**Ratchet cable cutter, one-handed**

**Who needs it and why**
- Electricians and cable jointers cut heavy supply cable on ladders, in ducts and in cabinets, with one hand on the cable.
- They need a hand tool for dead copper and aluminium cable. It is not for live work, steel wire or steel armour.

**What it must do**
- Cut cable up to 240 mm² and 32 mm outside diameter, the largest in our customers' range.
- Go round a cable that has no free end.
- Need no more than 350 N from one hand on the largest cable, and take that squeeze without damage.
- Finish the largest cable within a minute.
- Cut strands down to 0.3 mm without dragging them between the blades.
- Keep its place when the hand relaxes.
- Let the thumb of the working hand free the cable at any stage of the cut.
- Lock shut for carrying.
- Keep a gloved hand from sliding up to the blades.

**Size and mass**
- At most 350 mm long in any position, for the tool bag.
- At most 160 mm across the grips when fully open, for work in cabinets.
- At most 750 g.

**Surroundings**
- Rain, site dust and rough handling. Users will oil it now and then.

**Volume and cost**
- 30,000 a year.
- Works cost of €40 or less, for a shop price near €180.

**Open**
- Processes and suppliers are for the design team to propose.

---

**What one hand has to deliver**

The palm works about 150 mm below the handle's pivot. The brief allows 350 N; I size the tool for 400 N, so one squeeze is 60 N·m. I expect a 240 mm² copper cable to need 8 to 9 kN at the edges, since they take the strands bit by bit. That must be tested.

The cable's push on the moving edge passes the blade's bolt at about 22 mm. From a 32 mm cable to fully shut, the blade turns 94°. The ratchet has to divide that turn into strokes small enough for the hand.

**Where the handle pivots**

The simplest ratchet has its handle turning about the blade bolt. The hand is then some 208 mm from the bolt, and 208/22 gives 9.5 to 1, or 3.8 kN from 400 N. That is too little, and a longer handle breaks the length limit.

So the moving handle gets its own pivot, 58 mm below the bolt. A short feed pawl sits on a pin only 9.3 mm from that pivot and pushes on teeth at 52.5 mm radius. The stroke is 35°, of which about 29° drives, and the blade turns 5.8°. The mean ratio is (29 × 150)/(5.8 × 22) = 34 to 1, or 13.6 kN without friction. I estimate that friction takes about a quarter, and size the pieces for 12.5 kN on the cable.

**Two small teeth a stroke**

One tooth of 5 mm a stroke would be stronger, but a short stroke would then feed nothing. I use 130 teeth to the full circle, a pitch of 2.54 mm, and feed two at a time. A short stroke still gains one. The blade carries 42 teeth, and the largest cable takes 34 of them, or 17 full strokes.

**Holding the cable's spring-back**

When the hand relaxes, the holding pawl takes 12.5 kN × 21.8/52.5 = 5.2 kN. A swinging pawl moves on an arc and meets its teeth one after another. A sliding one lays four teeth in together. Its 6 mm tongue runs in the base and in the cover, on both sides of the blade, so neither carries the load alone. The guide lies within half a degree of the mean direction of the four steep flanks, so the load hardly pushes the pawl out.

A release plate on this pawl draws it back 4.3 mm under the thumb. After some lost motion the plate also takes the feed pawl's lift pin along. Either pawl can therefore click without lifting the other, and the thumb frees both. The blade then swings open to pass round an uncut cable.

**Three layers and their play**

The fixed blade is also the back plate. The moving blade and pawls form the middle layer, and a cover closes the front. Fine strands get between the blades if these spread, so the play is set by ground lengths and not by how hard someone tightens a nut:

- The bolt's shoulder is 16.68 mm long against 9 + 7.6 mm of blades, which leaves 0.08 mm.
- The spacer is 7.75 mm thick, so the cover stops the blade's rim after 0.15 mm.

The bolt carries the resultant of cable and pawl. The feed pawl pushes harder than the holding pawl, with up to 7 kN, so the resultant can't exceed 12.5 + 7 = 19.5 kN at any angle of the blade. On 50 mm² that is 390 MPa in shear, which hardened 42CrMo4 bears. Bending comes on top, as the blades' middles lie 8.3 mm apart, so whether 8 mm is enough must still be worked out. The tip of the blade's horn tapers on both faces to find its way under the cover.

**Blades and pawls**

Both blades are 42CrMo4 at 54 HRC. At 30,000 a year forging dies pay, and the hook and the toothed sector come out near their shape. The forgings need draft and stock on the working faces. Milling, drilling and broaching come before hardening; faces, bores and edges are ground after it. The edges have 45° bevels with a 0.15 mm land.

The pawls are small and full of detail: teeth, pins, hub and tongue. Milling each from bar would strain the €40 target, so they are metal injection moulded in 42CrMo4 and hardened to 52 HRC at the teeth. The feed pawl is cored to even out its walls.

**Handles and grips**

Solid forged handles of the same outline would add about 90 g each and break the mass limit. I press both from 2 mm C45 strip into channels, then harden and temper them. The fixed one is cranked by 8.3 mm, which brings both grips into one plane. The lower parts of the two handles share one outline, so one mould makes both soft PVC grips, again for cost. A guard stands 18.6 mm proud of each grip's back.

**Cover and small pieces**

The cover is 2.5 mm 16MnCr5, stamped, joggled over the moving handle and case-hardened, since the holding pawl rubs in it. The spacer is sawn from bright bar and ground. The release plate and latch are stamped. Rivets and the latch knob are cold headed from soft steel, so that they can be set.

A torsion spring lays the feed pawl into the teeth, a coil spring pushes the holding pawl, and a wire spring opens the handles. For carrying, a latch on the moving handle props in a notch of the base.

**Bought parts**

These are the M6 washer and lock nut, two M3×25 countersunk screws with nuts, two M4 button screws and an M5 wave washer.

**Order of assembly**

1. Mould the grips on the painted handles.
2. Press the pivot pin into the fixed blade and rivet on the fixed handle.
3. Lay in the pawl spring, holding pawl and spacer.
4. Fit the opening spring, latch, feed pawl and feed spring to the moving handle, and set their rivets and pin.
5. Lower this handle onto the pivot pin.
6. Screw on the cover, then the release plate.
7. Slide in the moving blade and fit bolt, washer and nut.
8. Oil, and make a test cut.

**Check against the brief**

- **32 mm cable:** met. With both pawls engaged the edges enclose a 32.4 mm circle.
- **Cable without a free end:** met; the blade swings clear of the hook, whose mouth is 40 mm wide.
- **350 N on the largest cable:** to be tested. I estimate 8.9 kN at the edges after friction, just short of the 9 kN it may need. If it does, the handles must grow a little longer.
- **No damage at that squeeze:** to be tested. The fillet between the feed pawl's teeth may bed in slightly at full load; its 0.3 mm radius must then grow.
- **One minute:** to be tested. It takes 17 strokes, or up to 34 if the tool flexes enough under load to lose a tooth each time.
- **0.3 mm strands:** the play meets it, with 0.08 mm at the bolt and 0.15 mm at the rim. Flexing under load is to be tested.
- **Keeps its place:** met, to the last tooth engaged, at most one 2.54 mm pitch back.
- **Thumb release at any stage:** missed. In mid cut the spring-back jams the holding pawl by friction, so the user must squeeze first and then slide the plate. Even at a friction of 0.1, the 5.2 kN rubs on both teeth and guide and resists with some 1,000 N, far beyond a thumb, and I see no cheap cure. Can your users accept squeezing first? I need your answer before release. The thumb flange also lies over 90 mm above the guard, and a thumb on the grip reaches only about 70 mm. The release plate needs an arm down to it, which isn't drawn.
- **Locks shut:** met, by the latch, which props the handles at 29.5° of their 35°.
- **Hand kept off the blades:** the guards are there; to be tested with gloves.
- **Length:** met, about 310 mm at most against 350, from a grip's end to the tip of the blade swung up.
- **Width across the grips:** met, 143 mm against 160.
- **Mass:** met by estimate, 600 to 660 g against 750.
- **Rain and dust:** to be tested. Steel is blackened, painted or plated, and there are no seals. The PVC grips need a test in oil.
- **Rough handling:** missed. The opening stop is no working stop, and forcing the handles apart can bend the moving one. Rough handling on site will include that. If each hand pulls with 300 N, 150 mm below the pivot, that is 45 N·m. The stop meets only one 2 mm cheek, about 10 mm above the pivot, so some 4 mm² take 4.5 kN. That is about 1,100 MPa, too much for tempered C45. The hook's edge passes 13 mm above the pivot and leaves no room for a longer arm there. Before release I must work out a stop that loads both cheeks, or one that bears lower down and clears the latch, and it must be tested with a hard two-handed pull. The model doesn't have it yet.
- **€40:** not costed; that takes quotes before release. Moulded pawls, pressed handles and the shared grip mould serve it.

Two more points stay open. The open grips span about 120 mm where the palm works, so a small hand will take shorter strokes; trials must show whether the opening has to shrink. A steel bar in the hook can damage the blade's first teeth, so the tool needs a marking against steel and live cable, still to be added.

design.py (build123d, millimetres) builds the pieces and their assembly, and ends with product, the parts list, where each made piece names the folder of its shop programs. Its other words: bodies: what moves as one, the first standing still; joins: how the copies of a body hold; joints: a tree, each at 0 in the pose drawn; stops: copies that meet at the end of a range; followers: pushed along until they touch; springs: their two ends; order: each copy with the way it comes from, and how far; show: about six seconds of the product at work; stands: false if it is held, hung or bolted down; yearly: how many are made in a year; spec: the ratings, loads, sizes and flows of such a product; tolerances: datums, sizes and fits that matter, by piece.

FILE: design.py
"""Ratchet cable cutter for copper and aluminium cable to 32 mm or 240 mm2."""
from math import acos, atan2, cos, degrees, hypot, pi, radians, sin, tan

from build123d import *


def polar(r, angle, about=(0, 0)):
    return about[0] + r * cos(radians(angle)), about[1] + r * sin(radians(angle))


def on(frame, *points):
    """Points (x, y, ...) of a slanted frame, seen from outside it."""
    return [(*tuple((frame * Pos(x, y)).position)[:2], *rest) for x, y, *rest in points]


# The head: origin on the blade bolt, y up, z from the fixed blade's flat face toward the cover
HEAD = Pos(Z=244.5) * Rot(X=90)
FRONT, BACK = (0, -1, 0), (0, 1, 0)
PIVOT = (-7.5, -58)
LEVER = Pos(*PIVOT) * Rot(Z=15.5)  # along the moving handle
SHANK = Pos(*PIVOT) * Rot(Z=-15)  # along the fixed handle
SLIDE = Pos(-37, -43) * Rot(Z=-35)  # on the release screw, along the thumb flange
GUIDE = SLIDE * Rot(Z=-15)  # the holding pawl draws back along -y, square to its load
STROKE, LATCHED, LATCH_SET = 35, 29.5, 18
LATCH_RANGE, FEED_RANGE, RELEASE, FOLLOW_UP = (-52.4, 21.7), (0, 44), 4.3, 0.3

# Layers
BASE_T, BLADE_T, BLADE_GAP, SPACER_T, PAWL_T = 9, 7.6, 0.04, 7.75, 7.5
SHEET, COVER_T, PLATE_T, LATCH_T, WAVE_GAP, PLATE_GAP = 2, 2.5, 2, 1.5, 0.7, 0.5
NECK_W, TANG_W, NECK_R = 12.5, 13.2, 5  # the width of the moving and the fixed handle, and their corner
ROOM_W, FLOOR_R = 12.9, 0.5  # the moving handle's room between base and cover
BOSS_D, BOSS_Z = 14, -12  # behind the base, to give the pivot pin a long bore
MID = BLADE_GAP + BLADE_T / 2
RELIEF, RISE = ROOM_W / 2 - MID, ROOM_W / 2 + MID - SPACER_T
PAWL_Z = (SPACER_T - PAWL_T) / 2
PLATE_Z = SPACER_T + COVER_T + PLATE_GAP
CHEEK_Z = MID - NECK_W / 2
WASHER_Z = BLADE_T + 2 * BLADE_GAP

# Pins and screws, each placed in the frame of its handle or of the slide
BOLT_D, BOLT_SHOULDER, BOLT_L, WASHER_T = 8, BASE_T + WASHER_Z, 27, 1.6  # the washer seats on the shoulder, which sets the blades' play
PAWL_PIN_D, PAWL_PIN_SINK_D, LIFT_PIN_D = 5, 6, 2
PIVOT_D, SPIGOT_D, RIVET_D, STEM_D, SHOULDER_D, SHOULDER_L = 9, 6, 5, 4, 5, WAVE_GAP + LATCH_T
PRESS, RUN, SLIP, LOOSE, CHAMFER = 0.02, 0.03, 0.1, 0.4, 0.5  # interference, play and lead-in of the fits
COVER_HOLE, SINK_D, COVER_SCREW_L = 3.4, 6.72, 25  # for ISO 10642 M3
BUTTON_THREAD, BUTTON_CORE, BUTTON_HOLE, TAPPED_DEPTH = 4, 3.3, 4.1, 7.5  # for ISO 7380 M4, which also locates the release plate
PAWL_PIN, LATCH_RIVET, KNOB, KNOB_R = (-7, -6.1), (1.7, -14.8), (10.4, 1.6), 3.5
RIVETS, COVER_SCREWS = [(-28.8, y) for y in (-30.5, -48.5)], [(x, -16.8) for x in (-34.8, -25.2)]
LIFT_PIN, PEG, PEG_D, PEG_SINK_D = (12.3, -1), (-10, -0.3), 3.5, 5
FEED_PAWL = Pos(*on(LEVER, PAWL_PIN)[0], PAWL_Z) * Rot(Z=-1.6)  # with the handles open, its heel holds it just clear of the teeth
PAWL_SHUT = Pos(*on(LEVER * Rot(Z=-STROKE), PAWL_PIN)[0])  # at the end of the stroke, with both teeth home
LATCH = LEVER * Pos(*LATCH_RIVET, CHEEK_Z - SHOULDER_L)

# Headed pieces: half sections (radius, z, fillet)
SEAT_R, PIN_R, SPIGOT_R, STEM_R = (PIVOT_D + PRESS) / 2, (PIVOT_D - RUN) / 2, (SPIGOT_D - SLIP) / 2, (STEM_D - SLIP) / 2
BOLT_R, PAWL_PIN_R = (BOLT_D - RUN) / 2, (PAWL_PIN_D - RUN) / 2
PIN_SEAT, PIN_SHOULDER = -RELIEF - BOSS_Z, SPACER_T + RISE - BOSS_Z
PIN_END = PIN_SHOULDER + COVER_T - 2 * SLIP
PIN_HEAD = [(0, -2.5), (6.5, -2.5, 1), (6.5, 0)]
PIN_SHANK = [(SEAT_R, 0), (SEAT_R, PIN_SEAT - CHAMFER), (PIN_R, PIN_SEAT), (PIN_R, PIN_SHOULDER - CHAMFER), (PIN_R - CHAMFER, PIN_SHOULDER)]
PIN_SPIGOT = [(SPIGOT_R, PIN_SHOULDER), (SPIGOT_R, PIN_END, 0.3), (0, PIN_END)]
SOCKET_DEPTH, BOLT_KEY, BOLT_HEAD = 0.6, 4, [(0, 5.5), (6.5, 5.5, 0.6), (6.5, 0)]
THREAD_D, THREAD_BLANK_R, THREAD_END = 6, 2.68, -BOLT_SHOULDER - 1.3  # M6, whose run-out lies in the washer
BOLT_NECK = on(Pos(Y=-BOLT_SHOULDER), (3.1, 0), (3.1, -0.3), (THREAD_BLANK_R, -0.3))  # centres the washer
RIVET_BODY = [(0, 1), (3.75, 1, 0.5), (3.75, 0), (RIVET_D / 2, 0), (RIVET_D / 2, -TANG_W)]
RIVET_CLOSING = [(3.75, -TANG_W), (3.75, -TANG_W - 1.5, 1), (0, -TANG_W - 1.5)]
STUD_BODY = [(0, -1.5), (4, -1.5, 1), (4, 0), (SHOULDER_D / 2, 0), (SHOULDER_D / 2, SHOULDER_L),  # the latch rivet
             (STEM_R, SHOULDER_L), (STEM_R, SHOULDER_L + NECK_W)]
STUD_CLOSING = on(Pos(Y=SHOULDER_L + NECK_W), (2.6, 0), (2.6, 1.4, 1), (1.3, 1.4), (0, 0.9))
KNOB_BODY = [(0, -5), (KNOB_R, -5, 1.5), (KNOB_R, 0), (STEM_R, 0), (STEM_R, LATCH_T)]
KNOB_CLOSING = [(KNOB_R, LATCH_T), (KNOB_R, 2.9, 0.6), (1.5, 2.9), (0, 2)]

# Ratchet: saw teeth, of which a stroke feeds two, or one when the tool flexes under full load
PITCH, TIP_R, TOOTH_LAND, FLANK_LEAN = 360 / 130, 52.5, 0.25, 7
HOLD_ANGLE, TEETH, TEETH_AHEAD = 230.7, 42, 12  # the flank on the holding pawl's rear tooth, and the teeth that have passed it
FIRST_FLANK = HOLD_ANGLE - TEETH_AHEAD * PITCH
OVERTRAVEL = 0.3  # past the second click; the rest of the spare stroke lets the feed pawl drop in clear of the tips
FEED_ANGLE = HOLD_ANGLE + 2 * PITCH - OVERTRAVEL  # the flank on the feed pawl's front tooth at the end of the stroke
# Arcs (x, y, radius) at a steep flank: origin on the tooth's tip, x outward along the flank
ROOT = (-0.8, 0.5, 0.5)
HOLD_TOOTH, HOLD_TEETH = [(-0.7, 0.55, 0.55), (0, -0.3, -0.3)], 4  # bears on flank and back, clear of the root
FEED_NOSE, FEED_THROAT, FEED_VALLEY, FEED_FRONT = (-0.8, 0.47, 0.47), (-1.2, 2.4, -1), (0.05, -0.1, -0.3), (0.3, -0.7, -1)  # undercut, as it rocks
HEEL = [(*polar(3.1, 190), -2), (*polar(PIN_R + 2, 155), 2)]  # rests on the pivot pin
TONGUE_W, TONGUE_ENDS, GROOVE_R, GROOVE_DEPTH, TONGUE_PLAY = 6, (-9, 7), 1.6, 3.3, 0.2  # the holding pawl's guide
MOUTH_Z, MOUTH_H = -TONGUE_PLAY, SPACER_T + 2 * TONGUE_PLAY

# Springs: a coil in the holding pawl's groove, a torsion spring on the feed pawl's hub, and a loop round the latch rivet that opens the handles
COIL_D, COIL_WIRE, COIL_FITTED, COIL_FREE, COIL_TURNS = 3.5, 0.4, 10.5, 13.5, 10
HOLD_SPRING = GUIDE * Pos(0, TONGUE_ENDS[0] - RELEASE, FLOOR_R + COIL_D / 2 - GROOVE_DEPTH) * Rot(X=-90)
FEED_WIRE, FEED_COIL_R, FEED_PITCH, FEED_WRAP, FEED_PRELOAD, FEED_LEGS = 0.7, 4.1, 0.72, 3 * 360 + 45, 40, (14.2, 3.5, 1.4)
FEED_HOOK, FEED_HOOK_R = 60, 1.4  # the short leg's end turns down along the pawl's step, so that it can't ride over it
HUB_D, HUB_H, PAWL_CORE = 7, 3.2, [(-5.5, 7.3, 2.2), (-10.8, 11.5, 1.5)]
FEED_SPRING = LEVER * Pos(*PAWL_PIN, PAWL_Z + PAWL_T - HUB_H + FEED_PITCH / 2) * Rot(Z=50)
WIRE, LEG_HEADING, LEG_R, LEG_BOW, KNEE_R, KNEE = 1.4, 208, 180, 18, 2.5, 72
LOOP_R, LOOP_PITCH, LOOP_WRAP, PRELOAD, SHORT_LEG, FOOT = 5, 1.42, 4 * 360 + 115.5, 45, 18, 15.2
LOOP_RISE = LOOP_PITCH * LOOP_WRAP / 360
LOOP = LEVER * Pos(*LATCH_RIVET, MID - LOOP_RISE / 2) * Pos(STEM_R + WIRE / 2 - LOOP_R) * Rot(Z=LEG_HEADING)

# Blades. Outlines are arcs (centre x, y, radius; hollow if negative), taken anticlockwise and joined by tangents
DRAFT, HOLE_DRAFT, FORGE_STOCK, FORGED_LAND, FIXED_DEPTH, MOVING_DEPTH, RECESS_SLOPE = 6, 8, 1, 0.8, 1, 1.5, 48
EDGE, BEVEL = (45, 0.15), (39, 0.6)  # angle and land of the ground edges, and of the moving blade's forged bevel
CROWN, HOOK, THROAT, BELLY = (-18.5, -17.2), (-10, -25.3), (-9, -15.8), (-22, -6.5)
CROWN_R, HOOK_R, THROAT_R, BELLY_R = 32.5, 20, 10, 25.9
BITE = Pos(*BELLY) * Rot(Z=-55)  # toward where a cable bears on the moving edge
TANG = [(-36.9, -25, -1.5), (-31.4, -50.5, 4), (-24, -50.5, 4), (-18.5, -25, -1.5)]
FIXED_OUTLINE = [(0, 0, 8.3), (*CROWN, CROWN_R), (-49, -67.5, 2), *on(SHANK, *TANG, (-17.6, -21.3, 2), (-10, -17.5, -5.6)),
                 *on(LEVER, (0, 0, 9.5), (7.4, -7.2, 2), (10, -3.8, 2), (0.5, 0, 9.8)), (*HOOK, -HOOK_R), (-7.5, -7.4, -2)]
FIXED_RECESS = [(-11, 0, 3), (-11.5, 7.4, 3.5), (-17.5, -17.3, 28.8), (-42.2, -9.3, 3), (-33.8, -29.5, 1.5), (*HOOK, -22.3)]
FIXED_EDGE = [(*polar(18.05, 100, HOOK), 2), (*HOOK, HOOK_R), (*polar(18.05, 205, HOOK), 2)]
STOP_X = -8  # the wall on which the spur of the handle's cheek ends the opening
CHEEK_ROOM = [(8, -7, 6), (8, 8, 6), (STOP_X + 6, 19, 6), (STOP_X - 1.5, 9, -1.5), (-9.2, 1.5, 5.8), (-15, -8, 6)]
LATCH_NOTCH = [(6.3, -7, 1.6), (-4, -12.7, 1.6), (7.2, -13.3, 1.6)]  # the latch sits in it past centre
HORN, HORN_R, HORN_TAPER, HORN_ANGLE = polar(49, 192.5), 1.8, 0.8, 15  # its tip tapers on both faces, to find its way under the cover
HORN_TIP = Pos(*HORN) * Rot(Z=135) * Pos(HORN_R)
MOVING_OUTLINE = [(0, 0, 7), (*THROAT, -THROAT_R), (*BELLY, -BELLY_R), (-26.3, -12.3, -19), (*HORN, HORN_R),
                  (*polar(45.8, 202), 8), (0, 0, TIP_R + 1.2), (*polar(52, 313), 1.8)]
MOVING_RECESS = [(6.4, -7.9, 2.5), (-10, -16, 3), (*polar(45.6, 240), 3), (0, 0, 48.5), (*polar(45.1, 306), 3.5)]
MOVING_BEVEL = [(-24, -27, 3), (*polar(15, -55, BELLY), 11), (*BELLY, BELLY_R), (-0.5, -18, 1.7)]
MOVING_EDGE = [(*polar(23.95, -88, BELLY), 2), (*BELLY, BELLY_R), (*THROAT, THROAT_R), (*polar(9.05, 18, THROAT), 1)]
OVAL = [(15.7, -36.8, 4.3), (18.9, -35, 4.3)]

# Blanked pieces
COVER_OUTLINE = [(-37.8, -21.4, 1.5), (-19.7, -21.4, 1.5), (-12.5, -14.3, -5.7), (0, 0, 9), (-42, 14.5, 7)]
JOGGLE, JOGGLE_R = (-17.5, -14.2), 5
WINDOW = [(6.6, -2.7, 1.3), (12.4, -2.7, 1.3), (12.4, 0.5, 1.3), (6.7, -0.1, 1.3)]  # for the lift pin
FLANGE_X, FLANGE_Y, FLANGE_H, FLANGE_R, FLANGE_CORNER = (13.2, -15.5), 6, 7, 1.2, 2  # for the thumb
PLATE_OUTLINE = [(-12.5, 1.5, 3), (-2, -17.3, 1.2), (12.8, -14.8, 1.2), (13, -4, 1), (7.2, -0.3, -2.8), (12.2, 3.7, 1)]
SPACER, SPACER_L, SPACER_W = SHANK * Pos(Vector(COVER_SCREWS[0]).add(COVER_SCREWS[1]) / 2), 16, 12
PEG_EYE_R, PAWL_EYE_R, LIFT_EYE_R = 3, 4.4, 2.2
LATCH_OUTLINE = [(0, 0, 4.5), (*KNOB, 3.8), (12.2, 4.6, 2), (10.8, 9.3, 0.8), (3, 10.2, -6)]

# Handles: origin on the grip's inner edge, at the middle of the guard
MOVING_GRIP, FIXED_GRIP = Pos(-8.3, -82.3, MID), Pos(-20.6, -86.3, MID) * Rot(Y=180)
GRIP = [(9.5, 0, 18.3, 16), (0, 0, 19.4, 16.6), (-15, 0, 18.6, 16.6), (-30, 0, 17.5, 16.4),  # y, front, back
        (-45, 0, 16.1, 16.2), (-60, 0.2, 15.3, 16), (-74, 1.6, 15.7, 16), (-85, 3.7, 17, 16),
        (-94, 6.4, 18.2, 16), (-102, 6.7, 17.2, 15), (-107.5, 8, 14.2, 10), (-110, 9.4, 11.8, 3)]
GUARD = [(-11.5, 35, 2.8), (0, 38, 3.3), (11.5, 35, 2.8)]  # z, tip, half thickness
GUARD_ROOT, GUARD_ROUND, GUARD_BLEND = 6, 2.5, 2
DRIP, DRIP_R = (10.6, -110.2), 1.6
LINING, LINING_FLARE, LINING_END, TRIM_PLAY = 1.8, 0.4, (-110, 10), 0.1  # the grip inside the channel
OPEN, TAIL_W, TAIL_R = -10, 13, 6  # the channel's edge before trimming, its width and its corner
CRANK = MID + BASE_T / 2  # brings both grips into one plane
TAIL = [(13, 16.9), (0, 16.3), (-20, 15.7), (-40, 14.5), (-60, 13.6), (-75, 14.1), (-88, 15.6), (-100, 15.8)]  # y, the steel's back
TAIL_EDGE = [(100, -52, 98.4), (12, -93, 4), (25, -97, 0)]
MOVING_NECK, FIXED_NECK, NECK_END = (100, 17, NECK_W, 0), (64, 19.2, TANG_W, CRANK), 32  # top, back, width, crank; where the S into the tail begins
BACK_END, BACK_END_R = 2.4, 1  # the moving handle's back stops short of the teeth, and its cheeks go on round the pivot
EYE = [*on(Pos(Y=BACK_END), (15, 0, 0), (7.8, 0.5, -0.5)), (-1, 0.5, 8.4)]
SPUR = on(Pos(STOP_X + SLIP), (2, 11, 2), (-3.5, 4.5, -3.5))
WAIST = [(-1.1, 26, 0), (-28.4, 0, -30)]  # alike on both handles, which share the grip's mould
MOVING_CHEEK = [*on(MOVING_GRIP.inverse(), *EYE, *SPUR, (*PAWL_PIN, 5.8)), *WAIST]
FIXED_CHEEK = [(25, 62, 0), (-1.3, 61, 1), *WAIST]


def outline_edges(arcs, grow=0):
    """The tangents from arc to arc, and the arcs between them."""
    lines = []
    for (x, y, r), (u, v, s) in zip(arcs, arcs[1:] + arcs[:1]):
        normal = degrees(atan2(v - y, u - x) - acos((r - s) / hypot(u - x, v - y)))
        lines.append(Edge.make_line(polar(r + grow, normal, (x, y)), polar(s + grow, normal, (u, v))))
    return [edge for a, b in zip(lines, lines[1:] + lines[:1])
            for edge in ([a] if a @ 1 == b @ 0 else [a, Edge.make_tangent_arc(a @ 1, a % 1, b @ 0)])]


def contour(arcs, grow=0):
    return Face(Wire(outline_edges(arcs, grow)))


def prism(arcs, z, height, taper=0, grow=0):
    """An outline at z, extruded up or down; a taper narrows it."""
    ends = [Pos(Z=z + h) * contour(arcs, grow - abs(h) * tan(radians(taper))) for h in (0, height)]
    return Solid.make_loft([end.outer_wire() for end in ends], ruled=True)


def pocket(arcs, depth):
    with BuildPart() as part:
        extrude(contour(arcs), -depth)
        fillet(edges().group_by(Axis.Z)[0], FLOOR_R)
    return part.part


def funnel(arcs, face, angle, land):
    """What a bevel takes from a blade: it leaves a land on the outline and opens toward the face at z."""
    return prism(arcs, face, -face, 90 - angle, (abs(face) - land) / tan(radians(angle)))


def drilled(d, depth):
    """A blind hole that ends at z = 0, with the drill's point below."""
    return Solid.revolve(Face(Wire.make_polygon([(0, 0, -0.3 * d), (d / 2, 0, 0), (d / 2, 0, depth), (0, 0, depth)])), 360, Axis.Z)


def at_flank(angle, *arcs):
    return on(Rot(Z=angle) * Pos(TIP_R) * Rot(Z=-FLANK_LEAN), *arcs)


def tooth_gap(flank):
    """From a tooth's back through the root to the next tip."""
    return [(*polar(TIP_R, flank + PITCH - degrees(TOOTH_LAND / TIP_R)), 0), *at_flank(flank, ROOT, (0, 0, 0))]


def holding_pawl_outline():
    teeth = [arc for k in range(HOLD_TEETH) for arc in at_flank(HOLD_ANGLE - k * PITCH, *HOLD_TOOTH)]
    return [*[(TONGUE_W / 2 - FLOOR_R, y, FLOOR_R) for y in (-2, 4.2)], *on(GUIDE.inverse(), *teeth), (*PEG, PEG_EYE_R)]


def feed_pawl_outline():
    """A strut with two teeth: the front one rocks in the blade's root, and the rear one slides down its flank."""
    teeth = at_flank(FEED_ANGLE + PITCH, FEED_THROAT, FEED_NOSE, FEED_VALLEY) + at_flank(FEED_ANGLE, FEED_NOSE, FEED_FRONT)
    return [(0, 0, PAWL_EYE_R), *on(FEED_PAWL.inverse() * LEVER, *HEEL), *on(PAWL_SHUT.inverse(), *teeth),
            *on(FEED_PAWL.inverse() * SLIDE, (*LIFT_PIN, LIFT_EYE_R))]


def groove(play=0):
    """The tongue's way in base and cover. Both bear on its right side; the base's ends are its stops."""
    right = (TONGUE_W + SLIP) / 2 - GROOVE_R
    left = right + 2 * GROOVE_R - TONGUE_W - TONGUE_PLAY - play
    low, high = TONGUE_ENDS[0] - RELEASE - play + GROOVE_R, TONGUE_ENDS[1] + FOLLOW_UP + play - GROOVE_R
    return on(GUIDE, *[(x, y, GROOVE_R) for x, y in ((right, low), (right, high), (left, high), (left, low))])


def fixed_forging():
    with BuildPart() as part:
        for height in (FORGE_STOCK, -BASE_T - FORGE_STOCK):
            add(prism(FIXED_OUTLINE, 0, height, DRAFT))
        with BuildSketch(Pos(*PIVOT, -BASE_T - FORGE_STOCK)):
            Circle(BOSS_D / 2 + FORGED_LAND)
        extrude(amount=BOSS_Z + BASE_T, taper=DRAFT)
        add(prism(FIXED_RECESS, FORGE_STOCK, -FORGE_STOCK - FIXED_DEPTH, RECESS_SLOPE, FORGE_STOCK), mode=Mode.SUBTRACT)
        add(funnel(FIXED_EDGE, -BASE_T - FORGE_STOCK, EDGE[0], FORGED_LAND), mode=Mode.SUBTRACT)
    return part.part


def make_fixed_blade():
    with BuildPart() as part:
        add(fixed_forging())
        split(bisect_by=Plane.XY, keep=Keep.BOTTOM)
        split(bisect_by=Plane.XY.offset(-BASE_T))
        with BuildSketch(Pos(*PIVOT, -BASE_T)):
            Circle(BOSS_D / 2)
        extrude(amount=BOSS_Z + BASE_T)
        fillet(edges(Select.LAST).group_by(Axis.Z)[-1], FLOOR_R)
        add(funnel(FIXED_EDGE, -BASE_T, *EDGE), mode=Mode.SUBTRACT)
        add([LEVER * pocket(CHEEK_ROOM, RELIEF), pocket(groove(), GROOVE_DEPTH)], mode=Mode.SUBTRACT)
        extrude(LEVER * contour(LATCH_NOTCH), BOSS_Z, mode=Mode.SUBTRACT)
        Hole(BOLT_D / 2)
        for places, d in (([PIVOT], PIVOT_D), (on(SHANK, *RIVETS), RIVET_D + SLIP), (on(SHANK, *COVER_SCREWS), COVER_HOLE)):
            with Locations(*places):
                Hole(d / 2)
    return part.part


def moving_forging():
    top = BLADE_T + FORGE_STOCK
    with BuildPart() as part:
        for height in (top, -FORGE_STOCK):
            add(prism(MOVING_OUTLINE, 0, height, DRAFT))
            add(funnel(OVAL, height, 90 - HOLE_DRAFT, 0), mode=Mode.SUBTRACT)
        add(prism(MOVING_RECESS, top, -FORGE_STOCK - MOVING_DEPTH, RECESS_SLOPE, FORGE_STOCK), mode=Mode.SUBTRACT)
        add(funnel(MOVING_BEVEL, top, *BEVEL), mode=Mode.SUBTRACT)
    return part.part


def make_moving_blade():
    with BuildPart() as part:
        add(moving_forging())
        with BuildSketch():
            Circle(TIP_R)
            with PolarLocations(0, TEETH, FIRST_FLANK, TEETH * PITCH):
                add(contour([*tooth_gap(0), (TIP_R + 1, 0, 0)]), mode=Mode.SUBTRACT)
        extrude(amount=BLADE_T, mode=Mode.INTERSECT)
        add(funnel(MOVING_EDGE, BLADE_T, *EDGE), mode=Mode.SUBTRACT)
        split(bisect_by=Plane(HORN_TIP * Pos(Z=HORN_TAPER) * Rot(Y=-HORN_ANGLE)))
        split(bisect_by=Plane(HORN_TIP * Pos(Z=BLADE_T - HORN_TAPER) * Rot(Y=HORN_ANGLE)), keep=Keep.BOTTOM)
        with Locations(Rot(X=180)):
            CounterSinkHole(BOLT_D / 2, BOLT_D / 2 + CHAMFER, counter_sink_angle=90)
    return part.part

def holding_pawl_moulding():
    """A toothed bar, the peg that keys the release plate, and a tongue whose lips bear in base and cover on both sides of the blade."""
    (rear, front), bar = TONGUE_ENDS, contour(holding_pawl_outline())
    with BuildPart() as part:
        with BuildSketch(Pos(0, (rear + front) / 2, PLATE_Z)):
            RectangleRounded(TONGUE_W, front - rear, GROOVE_R)
        extrude(amount=TONGUE_PLAY - GROOVE_DEPTH - PLATE_Z)
        chamfer(edges().group_by(Axis.Z)[0], CHAMFER)
        with BuildSketch(Pos(Z=MOUTH_Z)):
            Rectangle(2 * TONGUE_W, front + 1, align=(Align.CENTER, Align.MIN))
            add(bar, mode=Mode.SUBTRACT)
        extrude(amount=MOUTH_H, mode=Mode.SUBTRACT)
        extrude(Pos(Z=PAWL_Z) * bar, PAWL_T)
        with BuildSketch(GUIDE.inverse() * HOLD_SPRING * Pos(Y=COIL_D / 2)):
            SlotCenterToCenter(COIL_D, COIL_D + LOOSE, rotation=90)
        extrude(amount=COIL_FITTED, mode=Mode.SUBTRACT)
        add(Pos(*PEG, MID) * dowel(PEG_D, PLATE_Z + PLATE_T - LOOSE - MID))
        Hole(BUTTON_CORE / 2)
    return part.part


def make_holding_pawl():
    with BuildPart() as part:
        add(holding_pawl_moulding())
        with Locations((0, 0, PLATE_Z)):
            Hole(BUTTON_THREAD / 2, TAPPED_DEPTH)
    return part.part


def make_feed_pawl(bore=PAWL_PIN_D):
    """Its face is cored, and stepped round the hub for the spring."""
    with BuildPart() as part:
        extrude(contour(feed_pawl_outline()), PAWL_T)
        with BuildPart(mode=Mode.SUBTRACT):
            with BuildSketch(FEED_PAWL.inverse() * FEED_SPRING * Pos(Z=-FEED_PITCH / 2) * Rot(Z=FEED_WRAP)):
                Rectangle(2 * FEED_COIL_R + FEED_WIRE, 3 * HUB_D)
                Circle(HUB_D / 2, mode=Mode.SUBTRACT)
            extrude(amount=HUB_H)
            fillet(edges().group_by(Axis.Z)[0], FEED_WIRE / 2)
        add(Pos(Z=PAWL_T) * pocket(PAWL_CORE, HUB_H), mode=Mode.SUBTRACT)
        add(Pos(*on(FEED_PAWL.inverse() * SLIDE, LIFT_PIN)[0], MID) * dowel(LIFT_PIN_D, PLATE_Z + PLATE_T - PAWL_Z - MID))
        Hole(bore / 2)
    return part.part


def make_spacer():
    with BuildPart() as part:
        Box(SPACER_L, SPACER_W, SPACER_T, align=(Align.CENTER, Align.CENTER, Align.MIN))
        with Locations(*on(SPACER.inverse() * SHANK, *COVER_SCREWS)):
            Hole(COVER_HOLE / 2)
    return part.part


def joggled_sheet():
    """The cover's sheet, which steps up over the moving handle."""
    with BuildPart() as part:
        with BuildSketch(Plane.XZ):
            with BuildLine():
                FilletPolyline(*[(x, COVER_T / 2 + rise) for x, rise in zip((-60, *JOGGLE, 20), (0, 0, RISE, RISE))], radius=JOGGLE_R)
            trace(line_width=COVER_T)
        extrude(amount=35, both=True)
    return part.part


def cover_openings():
    peg_slot = [(PEG[0], PEG[1] + y, (PEG_D + LOOSE) / 2) for y in (FOLLOW_UP, -RELEASE)]
    return [on(SHANK.inverse(), *arcs) for arcs in (on(SLIDE, *WINDOW), groove(TONGUE_PLAY), on(GUIDE, *peg_slot))]


def make_cover():
    with BuildPart() as part:
        add(joggled_sheet())
        extrude(contour(COVER_OUTLINE), COVER_T + RISE, mode=Mode.INTERSECT)
        for arcs in cover_openings():
            extrude(contour(arcs), COVER_T + RISE, mode=Mode.SUBTRACT)
        Hole(SPIGOT_D / 2)
        with Locations(*[(*screw, COVER_T) for screw in COVER_SCREWS]):
            CounterSinkHole(COVER_HOLE / 2, SINK_D / 2, counter_sink_angle=90)
    return part.part


def make_release_plate():
    with BuildPart() as part:
        extrude(contour(PLATE_OUTLINE + [(x, FLANGE_Y, 0) for x in FLANGE_X]), PLATE_T)
        revolve(faces().sort_by(Axis.Y)[-1], Axis((0, FLANGE_Y, PLATE_T + FLANGE_R), (1, 0, 0)), 90)
        extrude(faces().sort_by(Axis.Z)[-1], FLANGE_H - PLATE_T - FLANGE_R)
        fillet(edges().filter_by(Axis.Y).group_by(Axis.Z)[-1], FLANGE_CORNER)
        Hole(BUTTON_HOLE / 2)
        with Locations(*on(SLIDE.inverse() * GUIDE, (*PEG, PLATE_T))):
            CounterSinkHole((PEG_D + SLIP) / 2, PEG_SINK_D / 2, counter_sink_angle=90)
    return part.part


def section(y, front, back, width, back_r, front_r=0, z=0, flare=0):
    """A section across a handle, round at the back."""
    side, lip = width / 2 - back_r, width / 2 - front_r + flare
    return Plane.XZ.offset(-y) * contour([(front + front_r, z - lip, front_r), (back - back_r, z - side, back_r),
                                          (back - back_r, z + side, back_r), (front + front_r, z + lip, front_r)])


def trough(neck, inset=0, steps=6):
    """The outside of a handle's channel, or its inside: a straight neck, an S that keeps its wall, and the tail."""
    (top, back, width, crank), (end, tail_back) = neck, TAIL[0]

    def blend(y, turn):
        share, slope = (1 + cos(turn)) / 2, crank * pi / 2 * sin(turn) / (NECK_END - end)
        x, w, r = (a + share * (b - a) for a, b in ((tail_back, back), (TAIL_W, width), (TAIL_R, NECK_R)))
        return section(y, OPEN - inset, x - inset, w - 2 * inset * hypot(1, slope), r - inset, z=share * crank)

    with BuildPart() as part:
        loft([blend(y, 0) for y in (top, NECK_END)])
        loft([blend(NECK_END + (end - NECK_END) * k / steps, pi * k / steps) for k in range(steps + 1)])
        loft([section(y, OPEN - inset, x - inset, TAIL_W - 2 * inset, TAIL_R - inset) for y, x in TAIL])
    return part.part


def channel(neck, cheek, grow=0):
    """A pressed handle, trimmed to its outline."""
    with BuildPart() as part:
        add(trough(neck))
        add(trough(neck, SHEET), mode=Mode.SUBTRACT)
        extrude(contour(cheek + TAIL_EDGE, grow), TAIL_W + CRANK, both=True, mode=Mode.INTERSECT)
    return part.part


def make_fixed_handle():
    with BuildPart() as part:
        add(channel(FIXED_NECK, FIXED_CHEEK))
        with Locations(*on(FIXED_GRIP.inverse(), *RIVETS)):
            Hole((RIVET_D + SLIP) / 2)
    return part.part


def make_moving_handle():
    pivot, pin, rivet = on(MOVING_GRIP.inverse(), (0, 0), PAWL_PIN, LATCH_RIVET)
    with BuildPart() as part:
        add(channel(MOVING_NECK, MOVING_CHEEK))
        with BuildSketch(Plane.YZ.offset(pivot[0])):
            with Locations((pivot[1] + BACK_END, 0)):
                RectangleRounded(NECK_W, NECK_W - 2 * SHEET, BACK_END_R, align=(Align.MIN, Align.CENTER))
        extrude(amount=NECK_W, mode=Mode.SUBTRACT)
        for place, d in ((pivot, PIVOT_D), (rivet, STEM_D)):
            with Locations(place):
                Hole(d / 2)
        with Locations(*[Pos(*pin) * Rot(X=turn) * Pos(Z=NECK_W / 2) for turn in (0, 180)]):
            CounterSinkHole((PAWL_PIN_D + SLIP) / 2, PAWL_PIN_SINK_D / 2, 2 * SHEET, counter_sink_angle=90)
    return part.part


def grip_body():
    with BuildPart() as part:
        loft([Pos(Z=z) * contour([(GUARD_ROOT, 0, r), (tip - r, 0, r)]) for z, tip, r in GUARD])
        fillet(faces().filter_by(Plane.XY).edges(), GUARD_ROUND)
        loft([section(y, front, back, width, min(0.47 * width, 0.7 * (back - front)), min(2.5, 0.25 * (back - front)))
              for y, front, back, width in GRIP])
        fillet(edges(Select.NEW), GUARD_BLEND)
        with Locations(DRIP):
            Sphere(DRIP_R)
    return part.part


def grip_groove():
    """The hollow that the grip leaves in the channel."""
    inset = SHEET + LINING
    with BuildPart() as part:
        loft([section(y, OPEN, back - inset, TAIL_W - 2 * inset - LINING_FLARE, TAIL_R - inset, flare=LINING_FLARE)
              for y, back in TAIL + [LINING_END]])
    return part.part


def make_grip():
    with BuildPart() as part:
        add(grip_body())
        add([grip_groove(), channel(MOVING_NECK, MOVING_CHEEK, TRIM_PLAY)], mode=Mode.SUBTRACT)
    return part.part


def make_latch():
    with BuildPart() as part:
        extrude(contour(LATCH_OUTLINE), LATCH_T)
        Hole(SHOULDER_D / 2 + SLIP)
        with Locations(KNOB):
            Hole(STEM_D / 2)
    return part.part


def half_section(*profile):
    """A round piece's outline from corners (radius, z) or (radius, z, fillet)."""
    with BuildLine() as outline:
        FilletPolyline(*[p[:2] for p in profile], radius=[sum(p[2:]) for p in profile[1:-1]])
    return outline.wire()


def turned(*profile):
    with BuildPart() as part:
        with BuildSketch(Plane.XZ):
            make_face(half_section(*profile).close().edges())
        revolve()
    return part.part


def make_pivot_pin():
    with BuildPart() as part:
        add(turned(*PIN_HEAD, *PIN_SHANK, *PIN_SPIGOT))
        add(Pos(Z=PIN_END - TAPPED_DEPTH) * drilled(BUTTON_THREAD, TAPPED_DEPTH), mode=Mode.SUBTRACT)
    return part.part


def make_pawl_pin():
    """Its soft ends are riveted flush, and swell to fill the cheeks."""
    r, head, z = (PAWL_PIN_D + SLIP) / 2, PAWL_PIN_SINK_D / 2, NECK_W / 2
    end = [(0, z), (head, z), (r, z - head + r), (r, z - SHEET + LOOSE), (PAWL_PIN_R, z - SHEET)]
    return turned(*end, *[(x, -y) for x, y in reversed(end)])


def make_handle_rivet():
    return turned(*RIVET_BODY, *RIVET_CLOSING)


def make_latch_rivet():
    return turned(*STUD_BODY, *STUD_CLOSING)


def make_latch_knob():
    return turned(*KNOB_BODY, *KNOB_CLOSING)


def make_pawl_spring():
    return ring(COIL_D - 2 * COIL_WIRE, COIL_D, COIL_FITTED)


def spring_path():
    """From the short leg's tip round the loop to the foot; the long leg leaves along +x."""
    entry = -90 - LOOP_WRAP
    with BuildLine() as path:
        first = Vector(*polar(LOOP_R, entry), LOOP_RISE)
        Line(first + Vector(polar(SHORT_LEG, entry - 90)), first)
        add(Rot(Z=-90) * Edge.make_helix(LOOP_PITCH, LOOP_RISE, LOOP_R, lefthand=True))
        bow = JernArc((0, -LOOP_R), (1, 0), LEG_R, LEG_BOW)
        knee = JernArc(bow @ 1, bow % 1, KNEE_R, -KNEE)
        Line(knee @ 1, knee @ 1 + (knee % 1) * FOOT)
    return path.wire()


def feed_spring_path():
    """From the tip of the leg on the handle's back, round the hub, to the hooked leg on the pawl's step."""
    with BuildLine() as leg:
        straight = Line((0, 0), (FEED_LEGS[1], 0))
        hook = JernArc(straight @ 1, straight % 1, FEED_HOOK_R, -FEED_HOOK)
        Line(hook @ 1, hook @ 1 + (hook % 1) * FEED_LEGS[2])
    with BuildLine() as path:
        Line((FEED_COIL_R, -FEED_LEGS[0]), (FEED_COIL_R, 0))
        coil = Helix(FEED_PITCH, FEED_PITCH * FEED_WRAP / 360, FEED_COIL_R)
        add(Pos(coil @ 1) * Rot(Z=FEED_WRAP + 90) * Rot(X=90) * leg.wire())
    return path.wire()


def bent_wire(path, d):
    with BuildPart() as part:
        with BuildSketch(Plane(path @ 0, z_dir=path % 0)):
            Circle(d / 2)
        sweep(path=path)
    return part.part


def make_opening_spring():
    return bent_wire(spring_path(), WIRE)


def make_feed_spring():
    return bent_wire(feed_spring_path(), FEED_WIRE)


def ring(bore, d, height):
    return turned((bore / 2, 0), (d / 2, 0), (d / 2, height), (bore / 2, height))


def dowel(d, length):
    with BuildPart() as part:
        with BuildSketch():
            Circle(d / 2)
        extrude(amount=length)
        fillet(edges().filter_by(GeomType.CIRCLE), 0.3)
    return part.part


def socket_screw(key, *profile):
    with BuildPart() as part:
        add(turned(*profile))
        with BuildSketch(Plane.XY.offset(profile[0][1])):
            RegularPolygon(key / 2, 6, major_radius=False)
        extrude(amount=-SOCKET_DEPTH * key, mode=Mode.SUBTRACT)
    return part.part


def button_screw(length):
    return socket_screw(2.5, (0, 2.2), (2.4, 2.2, 2), (3.8, 0.7), (3.8, 0), (2, 0), (2, -length), (0, -length))


def make_cover_screw():
    return socket_screw(2, (0, 0), (SINK_D / 2, 0), (1.5, -1.86), (1.5, -COVER_SCREW_L, 0.3), (0, -COVER_SCREW_L))


def make_blade_bolt():
    thread = [(THREAD_BLANK_R, THREAD_END), (THREAD_D / 2, THREAD_END), (THREAD_D / 2, -BOLT_L, 0.3), (0, -BOLT_L)]
    return socket_screw(BOLT_KEY, *BOLT_HEAD, (BOLT_R, 0), (BOLT_R, -BOLT_SHOULDER), *BOLT_NECK, *thread)


def lock_nut(d, flats, hexagon, height):
    r, edge = flats / 2, 0.06 * flats
    with BuildPart() as part:
        with BuildSketch():
            RegularPolygon(r, 6, major_radius=False)
        extrude(amount=height)
        add(turned((d / 2, 0), (r, 0), (1.16 * r, edge), (1.16 * r, hexagon - edge), (r, hexagon),
                   (0.94 * r, hexagon), (0.94 * r, height, 1.5 * edge), (d / 2, height)), mode=Mode.INTERSECT)
    return part.part


def spot(frame, x=0, y=0, z=0):
    """A point of a frame of the head, in the product."""
    return list((HEAD * frame * Pos(x, y, z)).position)


def way(frame, *direction):
    return list(Vector(spot(frame, *direction)) - Vector(spot(frame)))


def made(names, material, finish, **more):
    return {name: {"folder": name.lower().replace(" ", "_"), "material": material, "finish": finish, **more} for name in names.split(", ")}


def hinge(name, base, moves, frame, axis, **more):
    return {"name": name, "type": "hinge", "on": base, "moves": moves, "at": spot(frame), "axis": axis, **more}


def stop(joint, at, *between):
    return {"joint": joint, "at": at, "between": between}


def held(face, other):
    """Points on two faces whose distance sets the blades' play."""
    return {"datums": [face], "features": [{"at": other, "place": 0.01}]}


def put(copies, side=FRONT, travel=30):
    return {"put": copies.split(", "), "from": side, "travel": travel}


def group(name, first, *steps):
    return {"group": name, "steps": [{"put": [first]}, *steps]}


def move(seconds, **joints):
    return {"move": joints, "seconds": seconds}


if __name__ == "__main__":
    grip, screw, rivet = make_grip(), make_cover_screw(), make_handle_rivet()
    assembly = Compound(children=[
        HEAD * make_fixed_blade(),  # Fixed blade-1
        HEAD * Pos(Z=BLADE_GAP) * make_moving_blade(),  # Moving blade-1
        HEAD * Pos(Z=-BASE_T) * Rot(X=180) * make_blade_bolt(),  # Blade bolt-1
        HEAD * Pos(Z=WASHER_Z) * ring(6.4, 12, WASHER_T),  # Washer-1
        HEAD * Pos(Z=WASHER_Z + WASHER_T) * lock_nut(6, 10, 5.2, 7),  # Lock nut-1
        HEAD * SHANK * FIXED_GRIP * make_fixed_handle(),  # Fixed handle-1
        HEAD * LEVER * MOVING_GRIP * make_moving_handle(),  # Moving handle-1
        *[HEAD * place * grip for place in (SHANK * FIXED_GRIP, LEVER * MOVING_GRIP)],  # Grip
        *[HEAD * SHANK * Pos(*at, (TANG_W - BASE_T) / 2) * rivet for at in RIVETS],  # Handle rivet
        HEAD * SPACER * make_spacer(),  # Spacer-1
        HEAD * SHANK * Pos(Z=SPACER_T) * make_cover(),  # Cover-1
        *[HEAD * SHANK * Pos(*at, SPACER_T + COVER_T) * screw for at in COVER_SCREWS],  # Cover screw
        *[HEAD * SHANK * Pos(*at, -BASE_T) * Rot(X=180) * lock_nut(3, 5.5, 2.4, 4) for at in COVER_SCREWS],  # Cover nut
        HEAD * Pos(*PIVOT, BOSS_Z) * make_pivot_pin(),  # Pivot pin-1
        HEAD * Pos(*PIVOT, SPACER_T + RISE + COVER_T) * button_screw(6),  # Pivot screw-1
        HEAD * FEED_PAWL * make_feed_pawl(),  # Feed pawl-1
        HEAD * FEED_SPRING * make_feed_spring(),  # Feed spring-1
        HEAD * LEVER * Pos(*PAWL_PIN, MID) * make_pawl_pin(),  # Pawl pin-1
        HEAD * GUIDE * make_holding_pawl(),  # Holding pawl-1
        HEAD * SLIDE * Pos(Z=PLATE_Z) * make_release_plate(),  # Release plate-1
        HEAD * SLIDE * Pos(Z=PLATE_Z + PLATE_T) * button_screw(8),  # Release screw-1
        HEAD * HOLD_SPRING * make_pawl_spring(),  # Pawl spring-1
        HEAD * LOOP * make_opening_spring(),  # Opening spring-1
        HEAD * LATCH * make_latch(),  # Latch-1
        HEAD * LATCH * Pos(*KNOB) * make_latch_knob(),  # Latch knob-1
        HEAD * LATCH * Pos(Z=LATCH_T) * ring(5.3, 10, 0.5),  # Wave washer-1
        HEAD * LATCH * make_latch_rivet(),  # Latch rivet-1
    ])

BLACK, BRIGHT, PAINT = "blackened steel", "zinc steel", "black paint"
ALLOY, STRIP, HEADING = "alloy steel 42CrMo4", "steel C45", "cold-heading steel C10C"
product = {
    "name": "Ratchet cable cutter", "yearly": 30000, "stands": False,

    "pieces": {**made("Fixed blade, Moving blade, Feed pawl, Holding pawl, Pivot pin, Blade bolt", ALLOY, BLACK),
               **made("Grip", "PVC", "#9c101e plastic"),  # plasticised, about 75 Shore A
               **made("Fixed handle, Moving handle", STRIP, PAINT), **made("Latch", STRIP, "nickel"),
               **made("Cover", "case-hardening steel 16MnCr5", BLACK), **made("Spacer", "mild steel S235", BLACK),
               **made("Release plate", "steel DC01", BLACK), **made("Pawl pin", ALLOY, BLACK, set=True),
               **made("Handle rivet", HEADING, BLACK, set=True), **made("Latch rivet, Latch knob", HEADING, "nickel", set=True),
               **made("Pawl spring", "spring steel", BLACK), **made("Opening spring, Feed spring", "spring steel", BLACK, flexible=True),
               "Washer": {"bought": "ISO7089 M6"}, "Lock nut": {"bought": "ISO7040 M6"},
               "Wave washer": {"bought": "DIN137 M5"},
               "Cover screw": {"bought": "ISO10642 M3x25", "finish": BLACK}, "Cover nut": {"bought": "ISO10511 M3"},
               "Pivot screw": {"bought": "ISO7380 M4x6, thread lock", "finish": BLACK},
               "Release screw": {"bought": "ISO7380 M4x8, thread lock", "finish": BRIGHT}},
    "bodies": {"frame": ["Fixed blade-1"], "blade": ["Moving blade-1"],
               "lever": ["Moving handle-1", "Grip-2", "Pawl pin-1", "Latch rivet-1", "Wave washer-1"],
               "feed pawl": ["Feed pawl-1"], "latch": ["Latch-1", "Latch knob-1"],
               "slider": ["Holding pawl-1", "Release plate-1", "Release screw-1"]},
    "joins": [["Grip-1", "Fixed handle-1", "overmould"], ["Grip-2", "Moving handle-1", "overmould"], ["Pivot pin-1", "Fixed blade-1", "press"],
              ["Pawl pin-1", "Moving handle-1", "stake"], ["Latch rivet-1", "Moving handle-1", "stake"], ["Latch knob-1", "Latch-1", "stake"],
              ["Handle rivet-1", "Fixed handle-1", "stake"], ["Handle rivet-2", "Fixed handle-1", "stake"]],
    "joints": [hinge("cut", "frame", "blade", Pos(), BACK, holds_by=["Holding pawl-1", "Moving blade-1"]),
               hinge("squeeze", "frame", "lever", LEVER, BACK, range=[0, STROKE]),
               hinge("feed", "lever", "feed pawl", FEED_PAWL, FRONT, range=FEED_RANGE),  # over the whole stroke; the lift pin's window leaves it about 10 degrees at a time
               hinge("latch", "lever", "latch", LATCH, FRONT, range=LATCH_RANGE, after={"squeeze": STROKE}, holds_by=["Wave washer-1", "Latch-1"]),
               {"name": "release", "type": "slide", "on": "frame", "moves": "slider",
                "at": spot(GUIDE, 0, 0, MID), "axis": way(GUIDE, 0, -1), "range": [-FOLLOW_UP, RELEASE]}],
    "stops": [stop("squeeze", 0, "Moving handle-1", "Fixed blade-1"), stop("squeeze", STROKE, "Grip-2", "Grip-1"),
              stop("feed", 0, "Feed pawl-1", "Pivot pin-1"), *[stop("release", at, "Holding pawl-1", "Fixed blade-1") for at in (-FOLLOW_UP, RELEASE)],
              stop("latch", LATCH_RANGE[0], "Latch knob-1", "Moving handle-1"), stop("latch", LATCH_RANGE[1], "Latch-1", "Fixed blade-1")],
    # The release plate also lifts the feed pawl by its pin, after lost motion
    "followers": [{"joint": "feed", "between": ["Feed pawl-1", "Moving blade-1"], "toward": -1},
                  {"joint": "release", "between": ["Holding pawl-1", "Moving blade-1"], "toward": -1}],
    "springs": [{"copy": "Pawl spring-1", "from": ["frame", spot(HOLD_SPRING)], "to": ["slider", spot(HOLD_SPRING, z=COIL_FITTED)]},
                {"copy": "Feed spring-1", "from": ["lever", spot(FEED_SPRING, *feed_spring_path() @ 0)],
                 "to": ["feed pawl", spot(FEED_SPRING, *feed_spring_path() @ 1)]},
                {"copy": "Opening spring-1", "from": ["lever", spot(LOOP, *spring_path() @ 0)], "to": ["frame", spot(LOOP, *spring_path() @ 1)]}],
    "order": [{"put": ["Fixed blade-1"]}, put("Pivot pin-1", BACK),
              group("fixed handle", "Fixed handle-1", put("Grip-1", way(SHANK, 0, -1), 120)),
              put("@fixed handle", way(SHANK, -1, 0)), put("Handle rivet-1, Handle rivet-2"),
              put("Pawl spring-1"), put("Holding pawl-1"), put("Spacer-1"),
              group("feed pawl", "Feed pawl-1", put("Feed spring-1")), group("latch", "Latch-1", put("Latch knob-1", BACK)),
              group("moving handle", "Moving handle-1", put("Grip-2", way(LEVER, 0, -1), 120), put("Opening spring-1", way(LEVER, -1, 0)),
                    put("Wave washer-1", BACK), put("@latch", BACK), put("Latch rivet-1", BACK),
                    put("@feed pawl", way(LEVER, -1, 0)), put("Pawl pin-1")),
              put("@moving handle"), put("Cover-1"), put("Cover screw-1, Cover screw-2, Pivot screw-1"),
              put("Cover nut-1, Cover nut-2", BACK), put("Release plate-1"), put("Release screw-1"),
              put("Moving blade-1", way(SLIDE, 0, 1), 60), put("Blade bolt-1", BACK), put("Washer-1"), put("Lock nut-1")],
    "show": [move(0.3, release=RELEASE, feed=3.2), move(0.7, cut=-80), move(0.2, release=0, feed=0), move(1, cut=17 * PITCH),
             *[half for n in range(19, 27, 2) for half in (move(0.5, squeeze=STROKE, cut=n * PITCH + OVERTRAVEL), move(0.3, squeeze=0, cut=n * PITCH))],
             move(0.5, squeeze=STROKE, cut=27 * PITCH + OVERTRAVEL), move(0.3, latch=LATCH_SET), move(0.2, squeeze=LATCHED)],
    "tolerances": {"Fixed blade": held((0, 6, 0), (0, 6, -BASE_T)), "Moving blade": held((0, 5, 0), (0, 5, BLADE_T)),
                   "Blade bolt": held((5, 0, 0), (3.5, 0, -BOLT_SHOULDER))},
    "spec": {"size": [143, None, 260], "grams": 600,
             "loads": [{"joint": "squeeze", "newtons": 400},
                       {"on": "Moving blade-1", "newtons": 12500, "at": spot(BITE, BELLY_R, 0, 1), "way": way(BITE, 1, 0)}]},
}
